# Bathroom ceiling heater with light and exhaust

**Who and why**
- For owners of small bathrooms with a suspended ceiling. They warm the room before a shower, clear the steam afterwards and need a main light.
- One unit replaces three fittings.

**Fits into**
- One 600 × 300 mm clip-in ceiling tile. Tiles have 18 mm turned edges held in rails.
- From those edges up to 60 mm above the tile face, keep 10 mm inside the module line free for the rails.
- Void above the tile face: 200 mm.
- M6 drop rods from the slab; 100 mm flexible duct.
- 220 to 240 V, 50 Hz, on a 16 A circuit. The four-way wall switch, part of the house wiring, feeds each function separately, and heat only with the blower on.

**Targets**
- Heat: at least 1.8 kW.
- Exhaust: 150 m³/h through 2 m of duct. No outside wind may enter when it is off.
- Light: even, without visible dots, over at least 250 × 200 mm.
- Mass: 6.5 kg at most, since one fitter lifts it overhead.
- Cleaning: the front comes off without tools at a pull of 60 N or less, and must not fall on anyone.

**Safety**
- Humid air, lint and dripping water: IP22 as it hangs, outside zones 1 and 2 of the bath or shower.
- No 12 mm finger may reach a wheel or the heater, even with the front off.
- Safe if a fan stops or the air path clogs.
- IEC 60335-2-30 and 60335-2-80.

**Business**
- 50,000 a year.
- Ex-works cost: €45.
- We are an appliance maker with assembly lines, a press shop, painting and plastics moulding. Regular suppliers cover castings, extrusions, turned and sintered parts, springs, rubber, glass, electronics, motors, heating elements and cable sets.

The designer's answer:

## What the ceiling leaves

The tile fixes the plan and the void fixes the depth. Heights below run from the top of the unit toward the room.

The front needs an intake, a lamp and a warm-air outlet. In line they take 120 + 280 + 90 = 490 mm of the 600. Intake and outlet go to opposite ends, so that the heater does not draw its own warm air straight back.

The housing's box is 576 × 276 mm, which leaves 12 mm all round for the rails. A box in 0.8 mm steel is the obvious alternative. Its floor and sides, about 0.44 m², would weigh 2.8 kg against 1.2 kg in 2.5 mm polypropylene. That takes the unit from 5.4 to about 7 kg, over the limit, and the scrolls would still be separate parts. Moulded flame-retardant PP wins on mass and cost.

## Two jobs, two fans

One fan with a diverter would save a motor. It would also need a powered damper that seals against outside air, and the user could not run heat and exhaust independently from a plain wall switch. Two motors with identical wheels are simpler, and moulding the wheels in pairs serves the cost.

The wheels are forward-curved, 130 mm over the blades and 70 mm high. The heater's motor is rated at 1,300 rpm under full load and should run at about 1,400 here, so the tips of its wheel reach π × 0.13 × 1,400 / 60 = 9.5 m/s. The scroll round such a wheel is 196 mm across its longer way. Stood on edge, it would all but fill the void before any wall or front is added, so both fans lie flat. Each motor sits partly inside its wheel's domed back, which saves height.

The depth adds up to 178 mm above the tile face: 120 mm for fans, cover and hanger screws, a 32 mm air gap, and 26 mm for lamp and front. Intake air passes behind the lamp through that gap. At an estimated 140 m³/h for the heater, it moves there at about 4.5 m/s.

## Heat that falls when the air falls

A bare resistance coil keeps its power when the fan stops. A finned PTC block does not, because its resistance climbs steeply with temperature. We buy a 2,100 W insulated block. At 140 m³/h the air leaves about 45 K warmer: 2,100 / (0.039 × 1.2 × 1,005).

If lint cuts the flow to 100 m³/h, the rise is 63 K, so air from a 20 °C room reaches 83 °C. A resetting 85 °C cut-out therefore stands in the outlet air. A 160 °C thermostat and a 192 °C fuse lie against the block for the case of a stopped fan.

Only the parts near the block get costly resin. The outlet frame that carries it is PPS with 40% glass, and the grille is PBT with 30% glass. The fascia stays ABS, so the grille must be a separate piece.

## Out with steam, not in with wind

With the heater's motor the exhaust would move an estimated 145 m³/h through 2 m of hose, 5 too few. A four-pole mains motor can't pass 1,500 rpm at 50 Hz, which would give 155. The exhaust therefore has a brushless motor with built-in electronics, which fits the same space and holds 1,600 rpm on the duct: 145 × 1,600 / 1,400 = 166 m³/h. It needs no capacitor.

The exhaust scroll ends at a port in the end wall. A 98 mm spigot takes the duct, and a bead keeps the band clamp on. It stands 45 mm clear of the housing's shelf, enough for hose and clamp.

An 84 mm flap hangs on pins 18 mm above its centre. Air pushes the larger part outward; its weight brings it back, and outside wind presses it onto its seat. No spring or actuator is needed.

## A lamp without dots

Ten rows of twelve LEDs stand 21 mm apart, about 19 mm behind an opal polycarbonate diffuser. With pitch and distance nearly equal, the light overlaps. They take 0.6 A × 36 V = 21.6 W. The white-painted aluminium pan reflects light forward and gives heat to the intake air. Its driver is isolated, because the pan can be touched with the front down.

## A front that opens without tools

Screws would need tools. Hooks moulded on the fascia would need slides in its tool. Instead, four acetal studs enter four stainless spring clips. Each leg presses with about 10 N on a 45° cone. Eight legs, less friction, draw the front up with about 62 N. The foam seal pushes back with 28 N (4 kPa over 7,000 mm²) and the front weighs 11 N, so 39 N is needed.

Twelve ribs lead the front into the housing. A tether with 170 mm of cord is meant to catch it before the lamp's lead comes taut. If the front is offered the wrong way round, its grille meets a post on the scroll cover.

The front's edges lie against the next tiles and offer no grip. A finger hold of 24 × 50 mm therefore opens through the slats at the intake's outer end, and the fingers pull on its rim.

A tether screwed down at both ends would need a screwdriver before the front could be taken away. Its upper end has a keyhole tag instead, which snaps onto a headed post on the scroll cover. The hanging front pulls straight down, along the post, and presses the tag onto the post's head. The keyhole's throat is 0.6 mm narrower than the post's neck, which keeps the tag from sliding off; a thumb pushes it back and frees it. The pull also bends the tag beside its wide hole, with 11 × 14 / 6 = 26 MPa, and acetal yields at about 65. A front that is let go pulls several times harder, and from 65 / 26 = 2.5 times its weight the tag yields. The tag as drawn is therefore too weak for a drop.

With the front off, rings over the fan inlets leave 9.4 mm gaps and bars under the heater leave 9.5 mm at most, so a 12 mm finger stays out.

## How it is made

At 50,000 a year the large plastics are injection moulded. The housing needs one slide, for the port; its tall posts are cored from behind to keep their walls near 2 mm. The fascia needs none, as its slats do not overlap along the pull and its finger hold goes straight through. The spigot takes two slides for its bead.

Brackets are blanked from galvanised coil, and clips are formed from strip with bends of four thicknesses. The lamp pan is drawn, then pierced. The hub bushes are sintered, which forms the shaft's flat without machining. The tether's post is turned. Motors, capacitor, heater, driver, connectors, gland, tether and screws are bought.

## Order of assembly

The housing lies on its back and almost everything goes in from the room side.

1. Fit hanger brackets, cable gland and motors. The motors' leads run under the wheels, so secure them with their clips and grommets first. Then fit wheels, capacitor, driver, terminals and the heater's socket.
2. Lay the flap in the spigot and screw both to the port.
3. Screw on the scroll cover, the tether's post and the clips.
4. Fit the heater and cut-out into the outlet frame, plug in and screw down. Close the junction cover.
5. Build the front with diffuser, lamp, grille, studs and seal. Snap on the tether, connect the lamp and push the front home.

## Check against the brief

**Fit:** met. The front is 599.5 × 299.5 mm, the unit rises 178 mm above the tile face, and the rails have 12 mm. Four slotted brackets take the M6 rods.

**Mass:** met, 5.4 kg.

**Heat and supply:** the block is rated at 2,100 W against the 1,800 needed, but a PTC gives less in less air. The heat is therefore not shown until the output at the real airflow is tested. All functions together take 2,210 / 230 = 9.6 A. A cold room at 220 V may raise this to an estimated 11 A, of the circuit's 16. A cold block draws a short peak above that at switch-on, which is to be measured.

**Exhaust:** met by estimate, with 166 m³/h through 2 m of hose; the flow is to be tested. The brushless motor costs more than the heater's, may be louder and leaves only the wheels as a pair. Wind tightness of the flap is to be tested.

**Light:** the area is met, with 279 × 224 mm at the window's narrowest. Evenness is to be tested.

**Front removal:** met as to tools; the pull is to be tested. The front comes down by its finger hold and hangs on its tether. The tether's tag and the lamp's plug then open by hand. That the front can't fall is still open: before release the tag must be made thicker beside its wide hole and then be drop-tested. The pull to free one end is estimated at 45 N.

**Finger access:** met by the gaps above, which also stop a finger that comes in through the finger hold.

**IP22, overheating and the two standards:** to be tested. The outlet slots stand open below the heater, so we claim no splash rating. The finger hold lets a 12.5 mm ball in behind the front, so the first 2 of IP22 rests on the guards over the wheels and the heater. The unit has no interlock or run-on of its own; a wrongly wired switch leaves protection to the thermostat and fuse.

**Volume:** the processes suit 50,000 a year.

**Cost:** not costed; the €45 must be checked with suppliers' prices before release. PP for the housing and scroll cover, paired wheels, a weight-closed flap and little high-heat resin serve it.

One weak spot remains at the seal. It is squeezed 26% as fitted, but the front's ends overhang the clips by over 120 mm. There the squeeze may ease to about 15%, and less after creep. This stays open: the squeeze left after creep must be worked out, and the end seals made thicker if it is too small to seal. More clips would add cost and raise the pull that opens the front.

design.py (build123d, millimetres) builds the pieces and their assembly, and ends with product, the parts list, where each made piece names the folder of its shop programs. Its other words: bodies: what moves as one, the first standing still; joins: how the copies of a body hold; joints: a tree, each at 0 in the pose drawn; holds_by: the pair that keeps a setting, or hand, or load; flexible: thin and springy; stops: copies that meet at the end of a range; cables: drawn only; order: each copy with the way it comes from, and how far; show: about six seconds of the product at work; stands: false if it is held, hung or bolted down; mounted: what a wall, door or bench holds; in_place: wound, tied or threaded where it sits; yearly: how many are made in a year; spec: the ratings, loads, sizes and flows of such a product. Part 1 of 2:

FILE: design.py
from math import cos, radians, sin, tan

from build123d import *


WALL, THIN = 2.5, 2  # walls of the large and of the small mouldings
DRAFT, RIB_DRAFT = 1, 0.5
UP, DOWN = (Align.CENTER, Align.CENTER, Align.MIN), (Align.CENTER, Align.CENTER, Align.MAX)
OVER = (180, 0, 0)  # turned upside down

# Fascia; heights from the face of its panel
MODULE_L, MODULE_W, MODULE_PLAY = 600, 300, 0.5  # mates with a 600 x 300 clip-in ceiling module
FASCIA_L, FASCIA_W = MODULE_L - MODULE_PLAY, MODULE_W - MODULE_PLAY
FLANGE_Z, CREST_Z = -2, 4
BEAD_L, BEAD_W, BEAD_R = 580, 280, 19
COVE, CREST, DISH = 7, 2.2, 13  # widths outward and inward from the bead's edge
INTAKE_X, INTAKE_L, INTAKE_W, INTAKE_R = -207.5, 120, 232, 12
SLATS, SLAT_PITCH, SLAT_LAND, SLAT_DEEP = 19, 11.8, 2.2, 10
HOLD_L, HOLD_W = 24, 50  # finger hold, an opening through the slats at the intake's outer end
LAMP_X, WINDOW_L, WINDOW_W, WINDOW_R, WINDOW_DEEP = 16, 280, 225, 5, 4
OUTLET_X, OUTLET_GAP = 224, 0.5
SKIRT_Z, SKIRT_T = -20, 1.2  # turned edge; it slides into the jaw of the ceiling's rail beside the next tile's
GUIDE_XS, GUIDE_YS, GUIDE_Z, GUIDE_PLAY, GUIDE_LEAD = (-230, -60, 80, 224), (-90, 90), -31, 1, 4.5

# Catches: four studs behind the fascia, each in a steel clip on the housing; a pull of about 45 N frees one end
CATCHES = [(x, y) for x in (-170, 177) for y in (-126.5, 126.5)]
STUD_Z, STUD_L, STUD_D, STUD_NECK, STUD_LAND, STUD_RAMP = -16, 10, 14, 8.4, 1, 45
STUD_RAMP_H = (STUD_D - STUD_NECK) / 2 / tan(radians(STUD_RAMP))
CATCH_T, CATCH_W, CATCH_BEND, CATCH_HOLE, CATCH_FREE = 0.8, 10, 3.2, 4, 4.5  # each leg is bent CATCH_FREE degrees further in than it sits
CATCH_LEG, CATCH_NOSE, CATCH_FLARE, CATCH_FLARE_L = 8.4, 3.7, 45, 14.5  # the free clip's mouth takes the stud wherever the guide ribs let it come
KEY_AT, KEY_D, KEY_Z = (-180, -90), 12, -13  # a post that meets the outlet grille if the fascia is offered the wrong way round

# Outlet grille
GRILLE_L, GRILLE_W, GRILLE_R = 89.5, 233, 2.5
SLOTS, VANE_PITCH, VANE_T, VANE_DEEP, BLIND_DEEP, VANE_DRAFT = 8, 10.8, 2, 7, 5, 3
SLOT_L, SLOT_OPEN, CROSS_Y, VANE_BEVEL = 228, 186, 31, 0.4
GRILLE_DEEP, EAR_Z = 25.5, -12
GRILLE_EARS = [(x, y) for x in (-22, 22) for y in (-123, 123)]  # clear of the spread clips

# Lamp
DIFFUSER_LAP, DIFFUSER_T, PAN_Z = 4, 2.2, -12
PAN_L, PAN_W, PAN_T, PAN_DEEP, PAN_SLOPE, PAN_BEND = 296, 254, 1, 15, 15, 4
PAN_MOUTH_L, PAN_MOUTH_W, PAN_R = 275, 220, 20
PAN_CORNER = 22  # the flange's corners pass the spread clips
PAN_SCREWS = [(x, y) for x in (-120, 0, 120) for y in (-121, 121)]
PAN_HOLE, GROMMET_AT, GROMMET_HOLE = 3.5, (108, 84), 8
STRIPS, IN_SERIES, LED_PITCH = 10, 12, 21  # about as far apart as they lie behind the diffuser, so that it shines evenly
STRIP_W, STRIP_T, STRIP_END, SPINE_X, SPINE_W = 8, 1, -120, 123.5, 10
SOCKET_Y, SOCKET_H = GROMMET_AT[1], 5.7  # a two-pole socket on the spine, plus on +x
LAMP_LEAD_D, LAMP_LEAD_BEND, LAMP_LOOP_X, LAMP_LOOP_Z = 4.4, 16, 24, 133  # its sheathed lead lies in a loop behind the pan

# Housing; heights from the floor
BACK_Z, LEDGE_Z, DECK_Z, PANEL_Z = 5.5, 84, 118, 180
SEAL_W, SEAL_T, SEAL_FITTED, SEAL_INSET = 4, 5, 3.7, 6  # soft foam, about 4 kPa as fitted
RIM_Z = PANEL_Z + FLANGE_Z - WALL - SEAL_FITTED
RIM_L, RIM_W = MODULE_L - 7, MODULE_W - 7
BOX_L, BOX_W, BOX_R = 576, 276, 10  # leaves 12 all round for the ceiling's rails
PORT_END, HEATER_END = -240, 270  # beyond these only a shelf runs on, under the cover
LEDGE_X, LEDGE_Y = -16, -94.5  # the step that carries the wiring
FLUTE_W, FLUTE_Y = 18, 118  # the wall steps in under each clip
TOWERS, TOWER_D, TOWER_BORE = [(-36, 94), (-22, -72), (8, -114), (-2, 66), (160, 60)], 14.5, 12.5
SHELF_SCREWS = [(PORT_END - 8, y) for y in (-110, -5, 128)]

# Hanger brackets, from the screw nearest the slot; each mates with an M6 drop rod between two nuts
HANGERS = [(PORT_END + 11, -80, 180), (PORT_END + 11, 125.5, 180), (HEATER_END - 20, -125.5, 0), (HEATER_END - 20, 125.5, 0)]
HANGER_W, HANGER_T, HANGER_PITCH, HANGER_HOLE, HANGER_BOSS = 20, 2, 24, 4.6, 14
ROD_X, ROD_PLAY, ROD_SLOT = 36, 8, 7
HANGER_TAIL, HANGER_NOSE, HANGER_R = HANGER_PITCH + 8, ROD_X + 12, 5

# Scrolls: four tangent arcs, each a step wider than the last
EXHAUST_AT, BLOWER_AT = (-128, 8), (85, -8)
SCROLL_R, SCROLL_STEP, SCROLL_T = 73, 10, 1.4
TONGUE_ANGLE, TONGUE_R, FLARE, FLARE_L = -25, 9, 70, 21
POCKET_L, POCKET_W = 88, 232
LEAD_WAYS = [(EXHAUST_AT, -45, 93), (BLOWER_AT, -135, 103)]  # each motor's lead: direction, and how far to the wall
CLIP_IN, CLIP_Z, CLIP_D, CLIP_T, CLIP_REACH = 13, 20, 5, 1.2, 10.5  # a clip at the wall's foot keeps each lead off its wheel
NOTCH_W, NOTCH_DEEP, NOTCH_SKEW, LEAD_D, LEAD_PITCH = 14, 8, -4, 1.8, 3  # a grommet seals each lead in its notch
HEAT_PLUG_Y, HEAT_PLUG_W, HEAT_PLUG_H, HEAT_PLUG_PITCH = 100, 22, 9, 6.2  # the heater's socket fills a notch in its pocket's wall
FORKS, FORK_Z, FORK_DEEP = [(150, 85, 0), (-21, 45, 90)], 36, 12  # slotted ribs that keep the heater's leads far from the cover

# Motor, from the underside of its ears, and wheel, from its back plate; the heater's moves about 140 m3/h at 1400 rpm, and the exhaust's 166 through its duct at 1600
MOTOR_Z, MOTOR_D, MOTOR_REAR, MOTOR_FRONT, MOTOR_PCD, EAR_T = 30, 76, 12, 28, 90, 3
SHAFT_D, SHAFT_FLAT, FLAT_L, SHOULDER_Z, THREAD_D, THREAD_L = 8, 7, 15, 52, 6, 14
HUB_PLAY, SPRING_WASHER_T = 0.05, 0.5
WHEEL_Z, WHEEL_H, WHEEL_R, BLADE_R, BLADES, BLADE_T = 39, 70, 65, 53, 30, 2.2
HUB_D, BACK_R, RING_R = 20, 60.5, 61.5  # the ring lies outside the back plate
BUSH_FLATS, BUSH_BORE_L, HUB_WEB, HUB_LIP, HUB_LIP_D = 14, 13, 3, 1.5, 12.6  # the nut clamps a metal bush, which is moulded in
HUB_SEAT = MOTOR_Z + SHOULDER_Z - WHEEL_Z
DOME = [(46, 0), (41, 19), (32, 25), (HUB_D / 2, HUB_SEAT - BUSH_BORE_L - HUB_LIP)]  # underside of the wheel, clear of the motor
BELL_R, BELL_ROUND = 53, 8
BELL_LIP = THIN - BELL_ROUND + 0.5
EYE_RINGS, EYE_PITCH, EYE_BAR, EYE_BAR_H = 4, 10.8, 1.4, 3  # a guard keeps fingers and the lamp's lead out of each wheel

# Exhaust port; spigot and flap from the port's face
PORT_X, PORT_Y, PORT_Z = PORT_END - 1.2, 68, 61
SPIGOT_D, SPIGOT_BORE, SPIGOT_L = 98, 93.2, 92  # mates with 100 mm flexible duct; 45 of it stand clear of the shelf
DUCT_BEAD, DUCT_BEAD_IN = 0.8, 7  # keeps the band clamp on
SPIGOT_FLANGE, FLANGE_OFF, SPIGOT_PITCH = 104, 8, 86
FLAP_D, FLAP_T, SEAT_D, PIN_D, PIN_SPAN, PIN_Z = 84, 1.5, 80, 3, 92, 1.7
PIN_OFF = -18  # ahead of where the air pushes on the open flap, so that it swings to 70 degrees or more

# Scroll cover and wiring
COVER_X, COVER_L, COVER_W, COVER_RIM = 14.5, 539.5, 268.5, 6
COVER_TOP = DECK_Z + THIN
RELIEF_L, RELIEF_DEEP = 24, 0.6  # a groove down the housing's wall clears the vestige of the cover's gate
HATCH_AT, HATCH_L, HATCH_W, HATCH_PITCH = (-62, -106), 96, 36, 108
LAMP_PLUG_AT, PLUG_L, PLUG_W, PLUG_H = (143, 108), 6, 8, 9
POST_NECK, POST_HEAD, POST_HEAD_T = 7, 12, 1.2  # the tether's tag snaps onto this post
TAG_T, TAG_L, TAG_SLIDE, TETHER_TURN = 3, 23.5, 9.5, 157  # the tag points along its cord, and slides that way onto the post's neck
POST_H = TAG_T + 0.2 + POST_HEAD_T
TERMINAL_AT, POLES, POLE_PITCH, POLE_Z, POLE_H = (-48, -107), 8, 8, 3.4, 6.4
CAPACITOR_AT, CAPACITOR_EAR = (-139, -119), 24.5  # for the heater's motor; the exhaust's needs none
DRIVER_AT, DRIVER_PITCH, DRIVER_LEAD_Z = (70, 108, 20), 139, 18.5
CORD_AT, CORD_D = (-95, -116), 9.5  # a PVC cord of six cores
POWER_CORE, SMALL_CORE = 2.8, 2.3  # 1.5 mm2 for heat, neutral and earth; 0.75 mm2 for the two fans and the light
EARTH_LOOP = (-16, -13)  # from the gland; should the cord slip, the earth core is the last to come taut
HEAT_WIRE = 2.6  # 1.5 mm2 in silicone, for the heater's leads
GLAND_D, GLAND_THREAD, GLAND_FLATS, GLAND_H, GLAND_NUT, GLAND_NUT_T, GLAND_RING = 16, 8, 19, 23, 22, 5, 1

# Outlet frame; heights from the scroll cover
GUARD_L, GUARD_W, GUARD_BARS, GUARD_PITCH, GUARD_BAR = 70, 174, 16, 10.2, 2
FRAME_L, FRAME_W, FRAME_H, FRAME_TOP_T, COLLAR_H = 94.5, 239, 34, 3, 4
FRAME_EARS = [(x, y) for x in (-53.5, 53.5) for y in (-70, 70)]

# Heater block, bought; heights from its inlet face, which lies level with the scroll cover
BAR_T, FIN_T, FIN_PITCH, FIN_H, FINS, CORE_H, CORE_L, SHEET_T = 4, 0.25, 1.5, 9, 114, 18, 172, 0.6
CELL = SHEET_T + 2 * FIN_H + BAR_T
BAR_XS, CORE_W = (-CELL, 0, CELL), 3 * CELL + SHEET_T
BAR_H, BAR_L, BRACKET_T, LUG_T, LUG_PITCH, LUG_Y = 15, 186, 9, 2.5, 24, 102
EARTH_T, EARTH_Y, EARTH_AT, RIVET_D, RING_T = 1, -82, (26, -101), 2.4, 0.8
FUSE_D, FUSE_Y, THERMOSTAT_Y = 5, 55, 10  # both lie against the block's side plate, and act when the fan stops
CUT_OUT_L, CUT_OUT_W, CUT_OUT_T, CUT_OUT_LUG, CUT_OUT_LUG_T = 30, 7.5, 4, 8.5, 1
CUT_OUT_AT = (-29, 99, CORE_H + 2)  # stands in the warm air, and acts when the flow is choked

# Thread-forming pan-head screws: diameter, length
CASE_SCREW, MOTOR_SCREW, LAMP_SCREW, HEATER_SCREW, TERMINAL_SCREW = (3.5, 9.5), (4.2, 13), (2.9, 9.5), (2.9, 13), (2.2, 13)
LONG_SCREW, HUNG_BOSS = (3.5, 13), 13  # and the length of bosses that hang under a wall


def polar(centre, r, angle):
    return centre[0] + r * cos(radians(angle)), centre[1] + r * sin(radians(angle))


FRAME_SCREWS = [(OUTLET_X + x, y) for x, y in FRAME_EARS]  # two into the cover, two through it into the housing
CLIPS = [Location((*polar(at, r - CLIP_IN, a), CLIP_Z), (0, 0, a + 90)) for at, a, r in LEAD_WAYS]
CLIP_SCREWS = [polar(polar(at, r - CLIP_IN, a), CLIP_REACH, a + 90) for at, a, r in LEAD_WAYS]
MOTOR_SCREWS = [polar(at, MOTOR_PCD / 2, a) for at in (EXHAUST_AT, BLOWER_AT) for a in range(0, 360, 90)]
HATCH_SCREWS = [(HATCH_AT[0] + s * HATCH_PITCH / 2, HATCH_AT[1]) for s in (-1, 1)]
DRIVER_SCREWS = [(DRIVER_AT[0] + s * DRIVER_PITCH / 2, DRIVER_AT[1]) for s in (-1, 1)]
TERMINAL_SCREWS = [(TERMINAL_AT[0] + s * 3 * POLE_PITCH, TERMINAL_AT[1]) for s in (-1, 1)]
CAPACITOR_SCREW = (CAPACITOR_AT[0] + CAPACITOR_EAR, CAPACITOR_AT[1])
SPIGOT_SCREWS = [(a * SPIGOT_PITCH / 2, b * SPIGOT_PITCH / 2) for a in (-1, 1) for b in (-1, 1)]
HEATER_SCREWS = [(s * LUG_PITCH / 2, y) for y in (LUG_Y, -LUG_Y) for s in (-1, 1)]
CUT_OUT_SCREW = (CUT_OUT_AT[0] + CUT_OUT_LUG, CUT_OUT_AT[1])
HANGER_SCREWS = [polar((x, y), -back, a) for x, y, a in HANGERS for back in (0, HANGER_PITCH)]
NOTCHES = [Location((*polar(at, r + 0.4, a), DECK_Z), (0, 0, a + NOTCH_SKEW)) for at, a, r in LEAD_WAYS]
HEAT_PLUG_AT = (OUTLET_X - POCKET_L / 2 - 0.8, HEAT_PLUG_Y, DECK_Z)
PORT = Location((PORT_X, PORT_Y, PORT_Z), (0, -90, 0))


def level(points, z, turn=(0, 0, 0)):
    return [Location((x, y, z), turn) for x, y in points]


def drafted(outline, z0, z1, angle):
    """A flat outline that stands at z0 and narrows on its way to z1."""
    solid = Solid.extrude_taper(outline.face(), (0, 0, abs(z1 - z0)), angle)
    return Pos(0, 0, z0) * (solid if z1 > z0 else solid.mirror(Plane.XY))


def block(length, width, r, z0, z1, angle=DRAFT, at=(0, 0)):
    """A round-cornered block of that size at z0, which narrows on its way to z1."""
    with BuildSketch() as outline:
        with Locations(at):
            RectangleRounded(length, width, r) if r else Rectangle(length, width)
    return drafted(outline, z0, z1, angle)


def post(d, h, angle=RIB_DRAFT):
    """A drafted round post, d across at its tip at z = 0, with its root h below."""
    return Pos(0, 0, -h) * Solid.make_cone(d / 2 + h * sin(radians(angle)), d / 2, h)


def boss(screw, h):
    return post(2.2 * screw[0], h)


def pilot(screw, depth, share=0.8):
    """The cored hole below z = 0 in which a screw forms its thread."""
    r = round(share * screw[0], 1) / 2
    return Pos(0, 0, -depth) * Solid.make_cone(r - depth * sin(radians(RIB_DRAFT)), r, depth)


def intake_outline(grow=0):
    with BuildSketch() as outline:
        with Locations((INTAKE_X, 0)):
            Rectangle(INTAKE_L + 2 * grow, INTAKE_W + 2 * grow)
        fillet(outline.vertices().group_by(Axis.X)[0], INTAKE_R + grow)
    return outline.sketch


def along_slats(*section):
    """A section, drawn from the middle of a slat's land, run along every slat."""
    with BuildPart() as row:
        with BuildSketch(Plane.YZ.offset(INTAKE_X)):
            with GridLocations(SLAT_PITCH, 1, SLATS + 4, 1):
                Polygon(*section, align=None)
        extrude(amount=INTAKE_L, both=True)
    return row.part


SLAT_TIP = (SLAT_PITCH - 1.6, 1.7 - SLAT_DEEP)
SLAT_NOSE = (SLAT_PITCH - SLAT_LAND / 2, -0.8)  # the next slat begins just past this one's tip


def hold_wall(z0, z1):
    """The finger hold with the wall round it, which narrows on its way to z1."""
    return block(2 * (HOLD_L + THIN), HOLD_W + 2 * THIN, 0, z0, z1, DRAFT, (INTAKE_X - INTAKE_L / 2, 0))


def guide_rib():
    """Stands inside the housing's wall, whose outer face lies at y = 0: its tip leads the wall in, and its shoulder seats on the rim."""
    y, seat = -WALL - GUIDE_PLAY, RIM_Z - PANEL_Z
    with BuildPart() as rib:
        with BuildSketch(Plane.YZ):
            Polygon((y - 6, -1), (y - 5.7, GUIDE_Z), (y - GUIDE_LEAD, GUIDE_Z), (y - 0.3, GUIDE_Z + 2 * GUIDE_LEAD), (y, seat), (1.3, seat), (1.5, 1), (y, 1), align=None)
        extrude(amount=THIN, both=True)
        add(block(1.7, 40, 0, 1, GUIDE_Z, RIB_DRAFT), mode=Mode.INTERSECT)
    return rib.part

def make_fascia():
    edge, under = BEAD_W / 2, FLANGE_Z - WALL
    with BuildSketch() as bead_path:
        RectangleRounded(BEAD_L, BEAD_W, BEAD_R)
    with BuildPart() as fascia:
        for end in (FLANGE_Z, SKIRT_Z):
            add(block(FASCIA_L, FASCIA_W, 1.5, under, end, RIB_DRAFT))
        add(block(FASCIA_L - 2 * SKIRT_T, FASCIA_W - 2 * SKIRT_T, 0.5, SKIRT_Z, under, RIB_DRAFT), mode=Mode.SUBTRACT)
        with BuildSketch():
            RectangleRounded(BEAD_L + 2 * COVE, BEAD_W + 2 * COVE, BEAD_R + COVE)
        extrude(amount=under, mode=Mode.SUBTRACT)
        with BuildSketch(Plane.YZ) as bead:  # cove, crest and dish of the bead
            with BuildLine():
                TangentArc((edge + COVE, FLANGE_Z), (edge, CREST_Z), tangent=(-1, 0))
                Line((edge, CREST_Z), (edge - CREST, CREST_Z))
                SagittaArc((edge - CREST, CREST_Z), (edge - DISH, 0), 0.6)
                Polyline((edge - DISH, 0), (edge - DISH, -WALL), (edge - 2.5, CREST_Z - 3), (edge + 1.5, under), (edge + COVE, under), (edge + COVE, FLANGE_Z))
            make_face()
            fillet(bead.vertices().group_by(Axis.Y)[-1], 0.8)
        sweep(path=bead_path.wire())
        with BuildSketch():
            RectangleRounded(BEAD_L - 2 * DISH, BEAD_W - 2 * DISH, BEAD_R - DISH)
        extrude(amount=-WALL)
        # intake: the room above and the room below each sloping slat
        add(drafted(intake_outline(THIN), -WALL, -SLAT_DEEP, DRAFT))
        above = along_slats((SLAT_LAND / 2, 0), (SLAT_TIP[0] - 0.8, SLAT_TIP[1]), SLAT_TIP, SLAT_NOSE, (SLAT_NOSE[0], 0))
        below = along_slats(SLAT_NOSE, SLAT_TIP, (SLAT_TIP[0], -SLAT_DEEP), (SLAT_TIP[0] + SLAT_PITCH - 1.8, -SLAT_DEEP))
        add(above & (drafted(intake_outline(), 0, -SLAT_DEEP, DRAFT) - hold_wall(-SLAT_DEEP - 1, 1)), mode=Mode.SUBTRACT)
        add(below & (drafted(intake_outline(-0.3), -SLAT_DEEP, 0, DRAFT) - hold_wall(1, -SLAT_DEEP - 1)), mode=Mode.SUBTRACT)
        with Locations((INTAKE_X - INTAKE_L / 2 + HOLD_L / 2, 0)):  # finger hold, with its rim bevelled where the fingers pull
            add(block(HOLD_L, HOLD_W, 3, -SLAT_DEEP, 0), mode=Mode.SUBTRACT)
            add(block(HOLD_L + 1.2, HOLD_W + 1.2, 3.6, -SLAT_DEEP, 1.2 - SLAT_DEEP, 35), mode=Mode.SUBTRACT)
        with Locations((LAMP_X, 0)):  # lamp window with its lip, and the rib that locates the diffuser
            seat_l, seat_w = WINDOW_L + 2 * DIFFUSER_LAP + 0.6, WINDOW_W + 2 * DIFFUSER_LAP + 0.6
            add(block(seat_l + 3.4, seat_w + 3.4, 5, -WALL, PAN_Z + 3))
            add(block(seat_l, seat_w, 3.3, PAN_Z + 3, -WALL), mode=Mode.SUBTRACT)
            add(block(WINDOW_L + 3, WINDOW_W + 3, WINDOW_R + 1.5, -WALL, -WINDOW_DEEP))
            add(block(WINDOW_L, WINDOW_W, WINDOW_R, 0, -WINDOW_DEEP, 8), mode=Mode.SUBTRACT)
            fillet(fascia.edges(Select.LAST).group_by(Axis.Z)[-1], 1)
            with Locations(*level(PAN_SCREWS, PAN_Z, OVER)):
                add(boss(LAMP_SCREW, -PAN_Z - 1))
                add(pilot(LAMP_SCREW, -PAN_Z - THIN), mode=Mode.SUBTRACT)
        with Locations((OUTLET_X, 0)):
            add(block(GRILLE_L + 2 * OUTLET_GAP, GRILLE_W + 2 * OUTLET_GAP, GRILLE_R + OUTLET_GAP, 0, -WALL), mode=Mode.SUBTRACT)
            with Locations(*level(GRILLE_EARS, EAR_Z + THIN, OVER)):
                add(boss(LAMP_SCREW, -EAR_Z - THIN - 1))
                add(pilot(LAMP_SCREW, -EAR_Z - THIN - 1.8), mode=Mode.SUBTRACT)
        with Locations(*level(CATCHES, STUD_Z, OVER)):
            add(boss(LAMP_SCREW, -STUD_Z - 1))
            add(pilot(LAMP_SCREW, -STUD_Z - WALL), mode=Mode.SUBTRACT)
        for turn in (0, 180):
            with Locations(Rot(0, 0, turn) * Pos(BOX_L / 2, 0)):
                with Locations(*[Location((0, y), -90) for y in GUIDE_YS]):
                    add(guide_rib())
        with Locations(*[Location((x, s * BOX_W / 2), 90 - 90 * s) for x in GUIDE_XS for s in (-1, 1)]):
            add(guide_rib())
    return fascia.part


def make_fascia_stud():
    """Its upper cone hangs in the clip; its lower one leads it in."""
    neck, r = STUD_NECK / 2, STUD_D / 2
    with BuildPart() as stud:
        with BuildSketch(Plane.XZ):
            Polygon((1.6, 0), (1.6, -WALL), (3, -WALL), (3.2, -STUD_L), (neck, -STUD_L), (r, -STUD_RAMP_H - STUD_LAND), (r, -STUD_RAMP_H), (neck, 0), align=None)
        revolve(axis=Axis.Z)
    return stud.part


def catch_leg():
    """The middle of the clip's strip, from its screw: foot, knee, nose and tip. The ramp between knee and nose lies on the stud's cone."""
    slope = tan(radians(STUD_RAMP))
    nose = PANEL_Z + STUD_Z - COVER_TOP + (STUD_NECK / 2 - CATCH_NOSE + CATCH_T / 2 / cos(radians(STUD_RAMP))) / slope
    return [(0, CATCH_T / 2), (CATCH_LEG, CATCH_T / 2), (CATCH_LEG, nose - (CATCH_LEG - CATCH_NOSE) / slope), (CATCH_NOSE, nose), polar((CATCH_NOSE, nose), CATCH_FLARE_L, 90 - CATCH_FLARE)]


def make_fascia_clip():
    leg = catch_leg()[1:]
    with BuildPart() as clip:
        with BuildSketch(Plane.XZ):
            with BuildLine():
                FilletPolyline(*[(-x, z) for x, z in leg[::-1]], *leg, radius=CATCH_BEND + CATCH_T / 2)
            trace(line_width=CATCH_T)
        extrude(amount=CATCH_W / 2, both=True)
        Cylinder(CATCH_HOLE / 2, 4 * CATCH_T, mode=Mode.SUBTRACT)
    return clip.part

def make_outlet_grille():
    slot = VANE_PITCH - VANE_T
    with BuildPart() as grille:
        for end in (0, -GRILLE_DEEP):
            add(block(GRILLE_L + 0.2, GRILLE_W + 0.2, GRILLE_R, EAR_Z, end, 0.6))
        with BuildSketch(Plane.XY.offset(EAR_Z)):
            with Locations(*[(x, y * (1 - 3 / abs(y))) for x, y in GRILLE_EARS]):
                RectangleRounded(10, 15, 3)
            with Locations(*GRILLE_EARS):
                Circle(1.6, mode=Mode.SUBTRACT)
        extrude(amount=THIN)
        add(block(GRILLE_L - 2 * THIN, GRILLE_W - 2 * THIN, 1, -GRILLE_DEEP, -VANE_DEEP), mode=Mode.SUBTRACT)
        with GridLocations(VANE_PITCH, 1, SLOTS, 1):  # slots, blind at both ends
            add(block(slot, SLOT_L, 0, 0, -BLIND_DEEP, VANE_DRAFT), mode=Mode.SUBTRACT)
            add(block(slot + 2 * VANE_BEVEL, SLOT_L + 2 * VANE_BEVEL, 0, 0, -2 * VANE_BEVEL, 35), mode=Mode.SUBTRACT)
            add(block(slot, SLOT_OPEN, 0, 0, -VANE_DEEP, VANE_DRAFT), mode=Mode.SUBTRACT)
        with Locations((0, -CROSS_Y), (0, CROSS_Y)):
            add(block(GRILLE_L - THIN, VANE_T + 0.6, 0, -VANE_DEEP, -1, VANE_DRAFT))
    return grille.part


def make_diffuser():
    length, width, low = WINDOW_L + 2 * DIFFUSER_LAP, WINDOW_W + 2 * DIFFUSER_LAP, PAN_Z + WINDOW_DEEP
    with BuildPart() as diffuser:
        add(block(length, width, 4, low, 0))
        add(block(length - 2 * THIN, width - 2 * THIN, 2, low, -DIFFUSER_T), mode=Mode.SUBTRACT)
    return diffuser.part


def pan_form(skin):
    """All that lies under the lamp pan's inner face (skin 0) or outer face (skin PAN_T)."""
    grow = skin * (1 - sin(radians(PAN_SLOPE))) / cos(radians(PAN_SLOPE))
    with BuildPart() as form:
        with Locations((0, 0, -skin)):
            Box(PAN_L + 80, PAN_W + 80, PAN_DEEP + 20, align=DOWN)
        add(block(PAN_MOUTH_L + 2 * grow, PAN_MOUTH_W + 2 * grow, PAN_R + grow, -skin, -PAN_DEEP - skin, PAN_SLOPE), mode=Mode.SUBTRACT)
        fillet(form.faces().filter_by(Axis.Z).sort_by(Axis.Z)[1].edges(), PAN_BEND + skin)
        fillet(form.faces().sort_by(Axis.Z)[-1].inner_wires()[0].edges(), PAN_BEND + PAN_T - skin)
    return form.part


def make_lamp_pan():
    with BuildPart() as pan:
        add(pan_form(0))
        add(pan_form(PAN_T), mode=Mode.SUBTRACT)
        with BuildSketch():
            RectangleRounded(PAN_L, PAN_W, PAN_CORNER)
            with Locations(*PAN_SCREWS):
                Circle(PAN_HOLE / 2, mode=Mode.SUBTRACT)
            with Locations(GROMMET_AT):
                Circle(GROMMET_HOLE / 2, mode=Mode.SUBTRACT)
        extrude(amount=2 * PAN_DEEP, both=True, mode=Mode.INTERSECT)
    return pan.part


def make_led_strip():
    """Ten strips on one spine; two such combs nest in a panel."""
    with BuildPart() as strip:
        with BuildSketch() as comb:
            with Locations((STRIP_END, 0)):
                with GridLocations(1, LED_PITCH, 1, STRIPS):
                    Rectangle(SPINE_X - STRIP_END, STRIP_W, align=(Align.MIN, Align.CENTER))
            with Locations((SPINE_X, 0)):
                Rectangle(SPINE_W, (STRIPS - 1) * LED_PITCH + STRIP_W)
            fillet(comb.vertices().group_by(Axis.X)[-1], 4)
            fillet(comb.vertices().group_by(Axis.X)[1], 1.5)
        extrude(amount=STRIP_T)
    return strip.part


def box_room(inset):
    """The housing's outside (inset 0) or inside (inset WALL), with its steps."""
    with BuildPart() as room:
        add(block(BOX_L - 2 * inset, BOX_W - 2 * inset, BOX_R - inset, RIM_Z, BACK_Z + inset))
        fillet(room.faces().sort_by(Axis.Z)[0].edges(), 4 - inset)
        with BuildSketch(Plane.XZ):  # the shelves' undersides rise outward, as draft for the port's slide
            top, rise = DECK_Z - WALL + inset, 0.4 * (WALL - inset)
            for end, s in ((PORT_END, -1), (HEATER_END, 1)):
                x = end - s * inset
                Polygon(*[(x, 0), (x + s * 100, 0), (x + s * 100, top + rise), (x + s, top)][::s], align=None)
        extrude(amount=BOX_W, both=True, mode=Mode.SUBTRACT)
        add(block(400, 100, 6 + inset, 0, LEDGE_Z - WALL + inset, DRAFT, (LEDGE_X + inset - 200, LEDGE_Y + inset - 50)), mode=Mode.SUBTRACT)
        for x, y in CATCHES:
            add(block(FLUTE_W + 2 * inset, 40, 0, 0, DECK_Z - WALL + inset, RIB_DRAFT, (x, (FLUTE_Y - inset + 20) * y / abs(y))), mode=Mode.SUBTRACT)
    return room.part


def scroll_outline(reach, pocket=False):
    """The air's room round a wheel at the origin, which turns anticlockwise and blows toward +x as far as reach."""
    s = SCROLL_STEP / 2
    low = -s - SCROLL_R - 3 * SCROLL_STEP
    tongue = polar((s, s), SCROLL_R + TONGUE_R, TONGUE_ANGLE)
    start = polar(tongue, TONGUE_R, FLARE - 90)
    knee = polar(start, FLARE_L, FLARE)
    side = [(knee[0], low + POCKET_W), knee] if pocket else [knee]
    with BuildSketch() as outline:
        with BuildLine():
            CenterArc((s, s), SCROLL_R, TONGUE_ANGLE, -TONGUE_ANGLE)
            for k, centre in enumerate([(-s, s), (-s, -s), (s, -s)]):
                CenterArc(centre, SCROLL_R + (k + 1) * SCROLL_STEP, 90 * k, 90)
            CenterArc(tongue, TONGUE_R, 180 + TONGUE_ANGLE, 90 + FLARE - TONGUE_ANGLE)
            FilletPolyline((s, low), (reach, low), (reach, side[0][1]), *side, start, radius=3)
        make_face()
    return outline.sketch


def scroll_wall(outline):
    """A wall round the outline, SCROLL_T thick at its top, with draft on both faces."""
    with BuildSketch() as foot:
        add(outline)
        offset(amount=SCROLL_T + DECK_Z * sin(radians(RIB_DRAFT)), kind=Kind.INTERSECTION)
    return drafted(foot, 1, DECK_Z, RIB_DRAFT) - drafted(outline, DECK_Z, 0, RIB_DRAFT)


def make_port():
    """The port's face, the seat for the flap's larger part and the spigot's bosses."""
    with BuildPart() as port:
        Cylinder(SPIGOT_D / 2 + 2, 2, align=DOWN)
        with BuildSketch():
            Circle(FLAP_D / 2 + 1)
            split(bisect_by=Plane.YZ.offset(PIN_OFF + PIN_D / 2 + 0.7))
        extrude(amount=PIN_Z)
        with Locations(*level(SPIGOT_SCREWS, FLANGE_OFF)):
            add(boss(CASE_SCREW, FLANGE_OFF + 2))
    return port.part


def make_housing():
    with BuildPart() as housing:
        add(block(RIM_L, RIM_W, 3, RIM_Z - WALL, RIM_Z))
        add(box_room(0))
        add(box_room(WALL), mode=Mode.SUBTRACT)
        add(block(RELIEF_L, 2 * WALL, 0, RIM_Z, DECK_Z - 1, at=(COVER_X, BOX_W / 2 - 2 * WALL + RELIEF_DEEP)), mode=Mode.SUBTRACT)
        heater_scroll = Pos(BLOWER_AT) * scroll_wall(scroll_outline(HEATER_END - BLOWER_AT[0] + 6, pocket=True))
        exhaust_scroll = Location(EXHAUST_AT, 180) * scroll_wall(scroll_outline(EXHAUST_AT[0] - PORT_END + 6))
        add([scroll & box_room(WALL) for scroll in (heater_scroll, exhaust_scroll)])
        with Locations(*NOTCHES):
            add(block(6, NOTCH_W, 0, 0, -NOTCH_DEEP, 5), mode=Mode.SUBTRACT)
        with Locations(HEAT_PLUG_AT):
            add(block(6, HEAT_PLUG_W + 0.4, 0, 0, -HEAT_PLUG_H), mode=Mode.SUBTRACT)
        with Locations(*[Location((x, y), a) for x, y, a in FORKS]):
            add(block(THIN, 12, 0, BACK_Z + 1, FORK_Z, RIB_DRAFT))
            add(block(4, HEAT_WIRE + 0.1, 0, FORK_Z, FORK_Z - FORK_DEEP), mode=Mode.SUBTRACT)
        with Locations(*level(TOWERS, DECK_Z)):  # cover posts, cored from the back
            add(boss(CASE_SCREW, 9))
            with Locations((0, 0, -8)):
                add(post(TOWER_D, DECK_Z - BACK_Z - 9))
            add(pilot(CASE_SCREW, 8.5), mode=Mode.SUBTRACT)
        with Locations(*level(TOWERS, BACK_Z)):
            Cone(TOWER_BORE / 2, TOWER_BORE / 2 - 0.9, DECK_Z - BACK_Z - 10.5, align=UP, mode=Mode.SUBTRACT)
        for points, z, screw in ((MOTOR_SCREWS, MOTOR_Z, MOTOR_SCREW), (CLIP_SCREWS, CLIP_Z, MOTOR_SCREW), (DRIVER_SCREWS, DRIVER_AT[2], LONG_SCREW)):
            with Locations(*level(points, z)):
                add(boss(screw, z - BACK_Z - 1))
                add(pilot(screw, z - BACK_Z - WALL), mode=Mode.SUBTRACT)
        for points, z, screw in (([CAPACITOR_SCREW], LEDGE_Z, CASE_SCREW), (TERMINAL_SCREWS, LEDGE_Z, TERMINAL_SCREW), (SHELF_SCREWS + CATCHES + FRAME_SCREWS[2:], DECK_Z, CASE_SCREW)):
            with Locations(*level(points, z - HUNG_BOSS, OVER)):
                add(boss(screw, HUNG_BOSS - 1))
            with Locations(*level(points, z)):
                add(pilot(screw, HUNG_BOSS - 1.5), mode=Mode.SUBTRACT)
        with Locations((*CORD_AT, LEDGE_Z)):  # mates with an M16 cable gland
            Cylinder(GLAND_D / 2 + 0.15, WALL, align=DOWN, mode=Mode.SUBTRACT)
        with Locations(*level(HANGER_SCREWS, BACK_Z + HANGER_BOSS)):
            add(boss(MOTOR_SCREW, HANGER_BOSS - 1))
        with Locations(*level(HANGER_SCREWS, BACK_Z, OVER)):
            add(pilot(MOTOR_SCREW, HANGER_BOSS - THIN), mode=Mode.SUBTRACT)
        add(PORT * make_port())
        with BuildSketch(Plane(PORT)):  # the port is wider where the flap's smaller part swings in
            Circle(FLAP_D / 2 + 1.3)
            split(bisect_by=Plane.YZ.offset(PIN_OFF + PIN_D / 2 + 0.7), keep=Keep.BOTTOM)
            Circle(SEAT_D / 2)
        extrude(amount=4, both=True, mode=Mode.SUBTRACT)
        with Locations(*[PORT * p for p in level(SPIGOT_SCREWS, FLANGE_OFF)]):
            add(pilot(CASE_SCREW, FLANGE_OFF), mode=Mode.SUBTRACT)
    return housing.part


def make_hanger_bracket():
    with BuildPart() as bracket:
        with BuildSketch():
            with Locations(((HANGER_NOSE - HANGER_TAIL) / 2, 0)):
                RectangleRounded(HANGER_NOSE + HANGER_TAIL, HANGER_W, HANGER_R)
            with Locations((0, 0), (-HANGER_PITCH, 0)):
                Circle(HANGER_HOLE / 2, mode=Mode.SUBTRACT)
            with Locations((ROD_X, 0)):
                SlotCenterToCenter(ROD_PLAY, ROD_SLOT, mode=Mode.SUBTRACT)
        extrude(amount=HANGER_T)
    return bracket.part


def make_lead_grommet(leads=4):
    """The leads pass along z, the wall lies in its groove, and the cover presses on its edge at y = 0."""
    deep, groove, lip = NOTCH_DEEP, SCROLL_T + 0.6, 1.5
    taper = deep * tan(radians(5))
    with BuildPart() as grommet:
        with BuildSketch():
            Polygon((NOTCH_W / 2, 0), (-NOTCH_W / 2, 0), (taper - NOTCH_W / 2, -deep), (NOTCH_W / 2 - taper, -deep), align=None)
        extrude(amount=groove / 2, both=True)
        with BuildSketch(Plane.XY.offset(groove / 2), Plane.XY.offset(-groove / 2 - lip)):
            Rectangle(NOTCH_W + lip, deep + lip, align=(Align.CENTER, Align.MAX))
        extrude(amount=lip)
        with Locations(*[((k - 1.5) * LEAD_PITCH, -deep / 2) for k in range(4 - leads, 4)]):
            Hole(LEAD_D / 2 - 0.05)
    return grommet.part


def make_exhaust_grommet():
    return make_lead_grommet(3)

def make_scroll_cover():
    with BuildPart() as cover:
        add(block(COVER_L, COVER_W, 7, 0, THIN + COVER_RIM, at=(COVER_X, 0)))
        add(block(COVER_L - 2 * THIN, COVER_W - 2 * THIN, 5, THIN + COVER_RIM, THIN, at=(COVER_X, 0)), mode=Mode.SUBTRACT)
        with Locations(*level(FRAME_SCREWS[:2] + HATCH_SCREWS, -HUNG_BOSS, OVER)):
            add(boss(CASE_SCREW, HUNG_BOSS + 1))
        with Locations(*level(FRAME_SCREWS[:2] + HATCH_SCREWS, THIN)):
            add(pilot(CASE_SCREW, HUNG_BOSS + 0.5), mode=Mode.SUBTRACT)
        with BuildSketch():
            with Locations(EXHAUST_AT, BLOWER_AT):
                Circle(BELL_R + BELL_ROUND)
            with Locations((OUTLET_X, 0)):
                RectangleRounded(POCKET_L, POCKET_W - 4, 4)
            with Locations(HATCH_AT):
                RectangleRounded(HATCH_L, HATCH_W, 4)
            with Locations(*TOWERS, *SHELF_SCREWS, *CATCHES, *FRAME_SCREWS[2:]):
                Circle(2)
            with Locations(LAMP_PLUG_AT):
                Rectangle(PLUG_L + 0.3, PLUG_W + 0.3)
        extrude(amount=THIN, mode=Mode.SUBTRACT)
        with Locations(EXHAUST_AT, BLOWER_AT):
            add(bell_mouth())
        key_h = PANEL_Z + KEY_Z - DECK_Z
        with Locations((*KEY_AT, key_h)):
            add(post(KEY_D, key_h - 1, 2))
            with Locations((0, 0, -THIN)):
                add(post(KEY_D - 3.4, key_h - THIN, 2), mode=Mode.SUBTRACT)
    return cover.part


def bell_mouth():
    centre = (BELL_R + BELL_ROUND, THIN - BELL_ROUND)
    with BuildPart() as bell:
        with BuildSketch(Plane.XZ):
            with Locations(centre):
                Circle(BELL_ROUND)
                Circle(BELL_ROUND - THIN, mode=Mode.SUBTRACT)
                with Locations((0, BELL_LIP - centre[1])):
                    Rectangle(BELL_ROUND, BELL_ROUND, align=(Align.MAX, Align.MIN), mode=Mode.INTERSECT)
            with Locations(*[((k + 1) * EYE_PITCH, BELL_LIP) for k in range(EYE_RINGS)]):
                Trapezoid(EYE_BAR, EYE_BAR_H, 90 - 2 * DRAFT, align=(Align.CENTER, Align.MIN))
        revolve(axis=Axis.Z)
        with Locations(*[Rot(0, 0, a) for a in (0, 60, 120)]):
            add(block(2 * BELL_R + 3, EYE_BAR + 0.4, 0, BELL_LIP, BELL_LIP + EYE_BAR_H, 2 * DRAFT))
    return bell.part


def make_junction_cover():
    with BuildPart() as lid:
        with BuildSketch():
            RectangleRounded(HATCH_PITCH + 12, HATCH_W + 8, 6)
            with GridLocations(HATCH_PITCH, 1, 2, 1):
                Circle(2, mode=Mode.SUBTRACT)
        extrude(amount=THIN)
        add(block(HATCH_L - 0.6, HATCH_W - 0.6, 3.7, 0, -4))  # lip in the hatch
        add(block(HATCH_L - 3.4, HATCH_W - 3.4, 2.3, -4, 0), mode=Mode.SUBTRACT)
    return lid.part


def wheel_inside():
    """The cone from the back plate's edge to the ring's bore."""
    return Solid.make_cone(BACK_R, RING_R, WHEEL_H)


def bush_blank():
    with BuildPart() as blank:
        with BuildSketch(Plane.XY.offset(HUB_SEAT - BUSH_BORE_L)):
            RegularPolygon(BUSH_FLATS / 2, 6, major_radius=False)
        extrude(amount=BUSH_BORE_L + HUB_WEB)
    return blank.part


def make_hub_bush():
    with BuildPart() as bush:
        add(bush_blank())
        with BuildSketch():  # mates with the motor's flatted shaft
            Circle((SHAFT_D + HUB_PLAY) / 2)
            split(bisect_by=Plane.YZ.offset(SHAFT_FLAT - (SHAFT_D - HUB_PLAY) / 2), keep=Keep.BOTTOM)
        extrude(amount=HUB_SEAT, mode=Mode.SUBTRACT)
        with Locations((0, 0, HUB_SEAT)):
            Cylinder(THREAD_D / 2 + 0.1, HUB_WEB, align=UP, mode=Mode.SUBTRACT)
    return bush.part


def make_blower_wheel():
    ring_z, top = WHEEL_H - THIN, HUB_SEAT + HUB_WEB + HUB_LIP
    with BuildSketch() as section:  # curved forward
        with BuildLine(mode=Mode.PRIVATE) as camber:
            SagittaArc((BLADE_R + BLADE_T / 2, 0), polar((0, 0), WHEEL_R - BLADE_T / 2, 5), -1.6)
        SlotArc(camber.edge(), BLADE_T)
    # a blade tapers away from the back plate, and its tip away from the ring
    blade = (drafted(section, 1, ring_z, RIB_DRAFT) & wheel_inside()) + (drafted(section, ring_z, 0, RIB_DRAFT) - wheel_inside())
    with BuildPart() as wheel:
        with BuildSketch(Plane.XZ):  # back plate, dome and hub
            outer = [(r + dr, z + dz) for (r, z), (dr, dz) in zip(DOME, [(1.5, 2), (1.7, 1.3), (0.8, 2), (0, 2)])]
            Polygon((0, DOME[-1][1]), *DOME[::-1], (WHEEL_R, 0), (WHEEL_R, THIN), *outer, (HUB_D / 2 - 0.3, top), (0, top), align=None)
        revolve(axis=Axis.Z)
        add(wheel_inside(), mode=Mode.INTERSECT)
        add(Pos(0, 0, ring_z) * Solid.make_cylinder(WHEEL_R + 1, THIN) - wheel_inside())
        with PolarLocations(0, BLADES):
            add(blade)
        add(bush_blank(), mode=Mode.SUBTRACT)
        with BuildSketch():  # the bush's faces stay bare; vents over the motor
            Circle(HUB_LIP_D / 2)
            with PolarLocations(22, 6):
                Circle(5)
        extrude(amount=top, mode=Mode.SUBTRACT)
    return wheel.part


def make_spigot():
    r, bore, seat_z, back = SPIGOT_D / 2, SPIGOT_BORE / 2, PIN_Z + FLAP_T, FLANGE_OFF + WALL
    with BuildPart() as spigot:
        with BuildSketch(Plane.XZ):
            crest = SPIGOT_L - DUCT_BEAD_IN
            bead = [(r, crest - 2), (r + DUCT_BEAD, crest - 0.5), (r + DUCT_BEAD, crest + 0.5), (r - 0.1, crest + 3)]
            Polygon((bore, 0), (r + 0.5, 0), (r + 0.7, FLANGE_OFF), (r + 0.7, back), *bead, (r - 0.2, SPIGOT_L), (bore + 0.8, SPIGOT_L), (bore, seat_z), align=None)
        revolve(axis=Axis.Z)
        with BuildSketch(Plane.XY.offset(FLANGE_OFF)):
            RectangleRounded(SPIGOT_FLANGE, SPIGOT_FLANGE, 9)
            Circle(r - 1, mode=Mode.SUBTRACT)
            with Locations(*SPIGOT_SCREWS):
                Circle(2, mode=Mode.SUBTRACT)
        extrude(amount=WALL)
        with BuildSketch(Plane.XY.offset(seat_z)):  # seat for the flap's smaller part
            Circle(bore + 1)
            Circle(SEAT_D / 2, mode=Mode.SUBTRACT)
            split(bisect_by=Plane.YZ.offset(PIN_OFF - FLAP_T), keep=Keep.BOTTOM)
        extrude(amount=THIN)
        for s in (-1, 1):
            add(block(THIN, 7, 0, seat_z + THIN, 16, RIB_DRAFT, (PIN_OFF - FLAP_T - THIN / 2, s * SEAT_D / 2)))  # stop rib
            add(block(PIN_D + 3.5, 4.4, 0, FLANGE_OFF, 0, DRAFT, (PIN_OFF, s * PIN_SPAN / 2)))  # pin bearing
        with Locations((PIN_OFF, 0)):
            Box(PIN_D + 0.4, PIN_SPAN + 0.6, 2 * PIN_Z, align=UP, mode=Mode.SUBTRACT)
    return spigot.part


def make_flap():
    """Once the unit hangs in the ceiling its larger part lies below the pins, and its weight shuts it."""
    with BuildPart() as flap:
        Cylinder(FLAP_D / 2, FLAP_T, align=UP)
        with Locations(*[Location((PIN_OFF, s * PIN_SPAN / 2, 0), (s * 90, 0, 0)) for s in (-1, 1)]):
            Cylinder(PIN_D / 2, 12, align=UP)
    return flap.part

def make_outlet_frame():
    under, gap, shroud_z = FRAME_H - FRAME_TOP_T, 2 * THIN + 1.6, CORE_H + 0.3
    cut_out_x, _, cut_out_z = CUT_OUT_AT
    with BuildPart() as frame:
        add(block(FRAME_L, FRAME_W, 6, 0, FRAME_H))
        with BuildSketch():
            with Locations(*[(x * (1 - 3 / abs(x)), y) for x, y in FRAME_EARS]):
                RectangleRounded(14, 12, 4)
            with Locations(*FRAME_EARS):
                Circle(2, mode=Mode.SUBTRACT)
        extrude(amount=WALL)
        add(block(FRAME_L - 2 * THIN, FRAME_W - 2 * THIN, 4, 0, under), mode=Mode.SUBTRACT)
        add(block(GRILLE_L - gap, GRILLE_W - gap, 3, FRAME_H, FRAME_H + COLLAR_H, 15))  # collar inside the grille, which it leads in
        add(block(GRILLE_L - gap - 4, GRILLE_W - gap - 4, 1.5, FRAME_H + COLLAR_H, FRAME_H), mode=Mode.SUBTRACT)
        add(block(GUARD_L + 9, GUARD_W + 10, 6, FRAME_H, FRAME_H - 1, 30), mode=Mode.SUBTRACT)
        add(block(GUARD_L + 4, GUARD_W + 4, 2, under, shroud_z))  # shroud, so that the air crosses the fins
        add(block(GUARD_L + 0.4, GUARD_W + 0.4, 0, shroud_z, under), mode=Mode.SUBTRACT)
        with BuildSketch(Plane.XY.offset(under)):  # guard
            Rectangle(GUARD_L, GUARD_W)
            with GridLocations(1, GUARD_PITCH, 1, GUARD_BARS):
                Rectangle(GUARD_L, GUARD_BAR, mode=Mode.SUBTRACT)
        extrude(amount=FRAME_TOP_T, mode=Mode.SUBTRACT)
        with GridLocations(1, GUARD_PITCH, 1, GUARD_BARS):  # each bar is deep enough for a finger's push
            add(block(GUARD_L + THIN, GUARD_BAR, 0, under, under - 3))
        add(block(CUT_OUT_W + 0.6, 6, 0, shroud_z, cut_out_z + CUT_OUT_T + 0.2, at=(cut_out_x, GUARD_W / 2 + 1)), mode=Mode.SUBTRACT)
        for points, z in ((HEATER_SCREWS, CORE_H), ([CUT_OUT_SCREW], cut_out_z + CUT_OUT_LUG_T)):
            with Locations(*level(points, z, OVER)):
                add(boss(HEATER_SCREW, under - z + 1))
                add(pilot(HEATER_SCREW, FRAME_H - z - THIN, 0.86), mode=Mode.SUBTRACT)  # wider, in brittle glass-filled resin
    return frame.part


LONG_SEAL_L, END_SEAL_L = MODULE_L - 2 * SEAL_INSET + SEAL_W, MODULE_W - 2 * SEAL_INSET - SEAL_W


def make_long_seal(length=LONG_SEAL_L):
    with BuildPart() as seal:
        Box(length, SEAL_W, SEAL_T, align=DOWN)
    return seal.part


def make_end_seal():
    return make_long_seal(END_SEAL_L)


def make_tether_post():
    """A screw holds it on the scroll cover, and the tether's tag lies round its neck."""
    with BuildPart() as peg:
        Cylinder(POST_NECK / 2, POST_H, align=UP)
        with Locations((0, 0, POST_H)):
            Cylinder(POST_HEAD / 2, POST_HEAD_T, align=DOWN)
        Hole(2)
    return peg.part


# Bought parts


def make_motor():
    with BuildPart() as motor:
        with Locations((0, 0, -MOTOR_REAR)):
            Cylinder(MOTOR_D / 2, MOTOR_REAR + MOTOR_FRONT, align=UP)
        fillet(motor.edges().filter_by(GeomType.CIRCLE), 6)
        with Locations((0, 0, -MOTOR_REAR - 4)):  # bearing seats
            Cylinder(14, MOTOR_REAR + MOTOR_FRONT + 9, align=UP)
        with BuildSketch():
            Circle(MOTOR_D / 2 + 2)
            with PolarLocations(MOTOR_PCD / 2 - 4, 4, start_angle=45):
                RectangleRounded(20, 13, 5)
            with PolarLocations(MOTOR_PCD / 2, 4, start_angle=45):
                Circle(2.25, mode=Mode.SUBTRACT)
        extrude(amount=EAR_T)
        with Locations((MOTOR_D / 2, 0, -4)):  # where the leads leave
            Box(6, 10, 4)
        with Locations((0, 0, -MOTOR_REAR)):
            Cylinder(SHAFT_D / 2 + 0.05, SHOULDER_Z, align=UP, mode=Mode.SUBTRACT)
    return motor.part


def make_motor_shaft():
    with BuildPart() as shaft:
        with Locations((0, 0, SHOULDER_Z)):
            Cylinder(SHAFT_D / 2, SHOULDER_Z + MOTOR_REAR - 0.1, align=DOWN)
            with Locations((SHAFT_FLAT, 0)):
                Box(SHAFT_D, SHAFT_D, FLAT_L, align=DOWN, mode=Mode.SUBTRACT)
            Cylinder(THREAD_D / 2, THREAD_L, align=UP)
    return shaft.part


def make_capacitor():
    with BuildPart() as capacitor:
        Box(37, 23, 13, align=UP)
        fillet(capacitor.edges().filter_by(Axis.Y), 1)
        with BuildSketch():
            with Locations((CAPACITOR_EAR - 1.5, 0)):
                RectangleRounded(13, 12, 4)
            with Locations((CAPACITOR_EAR, 0)):
                Circle(2.15, mode=Mode.SUBTRACT)
        extrude(amount=WALL)
    return capacitor.part


def make_led_driver():
    with BuildPart() as driver:
        Box(130, 40, 30, align=UP)
        fillet(driver.edges().filter_by(Axis.Z), 2)
        with BuildSketch():
            RectangleRounded(148, 24, 3)
            with GridLocations(DRIVER_PITCH + 10, 1, 2, 1):
                SlotCenterToCenter(10, 4, mode=Mode.SUBTRACT)
        extrude(amount=3)
    return driver.part


def make_terminal_strip():
    with BuildPart() as strip:
        Box(POLES * POLE_PITCH - 3, 5, 2.5, align=UP)
        with GridLocations(POLE_PITCH, 1, POLES, 1):
            Box(POLE_PITCH - 1, 16.5, POLE_H, align=UP)
            with Locations((0, -4.2), (0, 4.2)):
                Cylinder(3.05, 13, align=UP)
                with Locations((0, 0, POLE_Z)):
                    Cylinder(2.05, 13, align=UP, mode=Mode.SUBTRACT)
            with Locations((0, 0, POLE_Z)):
                Cylinder(2.23, 17, rotation=(90, 0, 0), mode=Mode.SUBTRACT)
        with GridLocations(POLE_PITCH, 1, POLES - 1, 1):
            Hole(1.35)
    return strip.part


def make_terminal_clamps():
    with BuildPart() as clamps:
        with Locations((0, 0, POLE_Z)):
            with GridLocations(POLE_PITCH, 1, POLES, 1):
                Cylinder(2.2, 12.5, rotation=(90, 0, 0))
                with Locations((0, -4.2), (0, 4.2)):
                    Cylinder(2, 7, align=UP)
                Cylinder(1.4, 13, rotation=(90, 0, 0), mode=Mode.SUBTRACT)
    return clamps.part


def make_cable_gland():
    """It stands on its sealing ring, and its thread points to -z."""
    with BuildPart() as gland:
        with Locations((0, 0, GLAND_RING)):
            Cylinder(GLAND_D / 2, GLAND_THREAD, align=DOWN)
            Cylinder(0.48 * GLAND_FLATS, GLAND_H - GLAND_RING, align=UP)
        fillet(gland.edges().sort_by(Axis.Z)[-1], 3.5)
        for z, high in ((GLAND_RING, 4.5), (6.5, 8)):  # body and dome nut
            with BuildSketch(Plane.XY.offset(z)):
                RegularPolygon(GLAND_FLATS / 2, 6, major_radius=False)
            extrude(amount=high)
        Hole(CORD_D / 2)
    return gland.part


def tubes():
    return [Pos(x, 0, CORE_H / 2) * Solid.make_box(BAR_T, BAR_L, BAR_H, Plane((-BAR_T / 2, -BAR_L / 2, -BAR_H / 2))) for x in BAR_XS]


def rivets():
    """Blind rivets, each upset inside its tube."""
    rivet = Solid.make_cylinder(RIVET_D / 2, 5) + Pos(0, 0, 2.5) * Solid.make_cylinder(RIVET_D / 2 + 0.4, 1.5)
    return [Pos(x, EARTH_Y) * rivet for x in BAR_XS]


def make_ptc_block():
    """Three flat tubes along y, each between two rows of fins."""
    with BuildPart() as core:
        with BuildSketch():
            Rectangle(CORE_W, CORE_L)
            with Locations(*[(x + s * (BAR_T + FIN_H) / 2, 0) for x in BAR_XS for s in (-1, 1)]):
                with GridLocations(1, FIN_PITCH, 1, FINS):
                    Rectangle(FIN_H - FIN_T, FIN_PITCH - FIN_T, mode=Mode.SUBTRACT)
        extrude(amount=CORE_H)
        add(tubes())
        add(rivets(), mode=Mode.SUBTRACT)
    return core.part


def make_end_bracket():
    with BuildPart() as bracket:
        with Locations((0, CORE_L / 2)):
            Box(CORE_W, BRACKET_T, CORE_H, align=(Align.CENTER, Align.MIN, Align.MIN))
        with BuildSketch(Plane.XY.offset(CORE_H)):
            with Locations((0, LUG_Y - 2)):
                RectangleRounded(LUG_PITCH + 9, 14, 2)
            with Locations(*HEATER_SCREWS[:2]):
                SlotCenterToCenter(1.5, 3.2, rotation=90, mode=Mode.SUBTRACT)  # the hot block grows
        extrude(amount=-LUG_T)
        add(tubes(), mode=Mode.SUBTRACT)
    return bracket.part


def make_earth_strip():
    """Riveted to the empty end of each tube, so that no earth passes through a bonded joint."""
    with BuildPart() as strip:
        with BuildSketch():
            with Locations((0, EARTH_Y)):
                Rectangle(2 * EARTH_AT[0] + 10, 8)
            with Locations((EARTH_AT[0], EARTH_AT[1] - 5)):
                Rectangle(10, EARTH_Y - EARTH_AT[1] + 5, align=(Align.CENTER, Align.MIN))
            with Locations(EARTH_AT):
                Circle(2.15, mode=Mode.SUBTRACT)
        extrude(amount=-EARTH_T)
        with Locations(*[(x, EARTH_Y, -EARTH_T) for x in BAR_XS]):
            Cylinder(RIVET_D, 1, align=DOWN)
        add(rivets())
    return strip.part


def make_thermostat():
    with BuildPart() as thermostat:
        Box(CUT_OUT_T, 20, CUT_OUT_W, align=(Align.MAX, Align.CENTER, Align.CENTER))
    return thermostat.part


def make_thermal_fuse():
    with BuildPart() as fuse:
        Cylinder(FUSE_D / 2, 16, rotation=(90, 0, 0))
        Cylinder(0.6, 26, rotation=(90, 0, 0))
    return fuse.part


def make_cut_out():
    """Its leads leave at y = 0, beside its lug."""
    with BuildPart() as cut_out:
        Box(CUT_OUT_W, CUT_OUT_L, CUT_OUT_T, align=(Align.CENTER, Align.MAX, Align.MIN))
        with BuildSketch():
            with Locations((CUT_OUT_LUG / 2 + 2, 0)):
                RectangleRounded(CUT_OUT_LUG + 4, 8, 2)
            with Locations((CUT_OUT_LUG, 0)):
                Circle(1.6, mode=Mode.SUBTRACT)
        extrude(amount=CUT_OUT_LUG_T)
    return cut_out.part
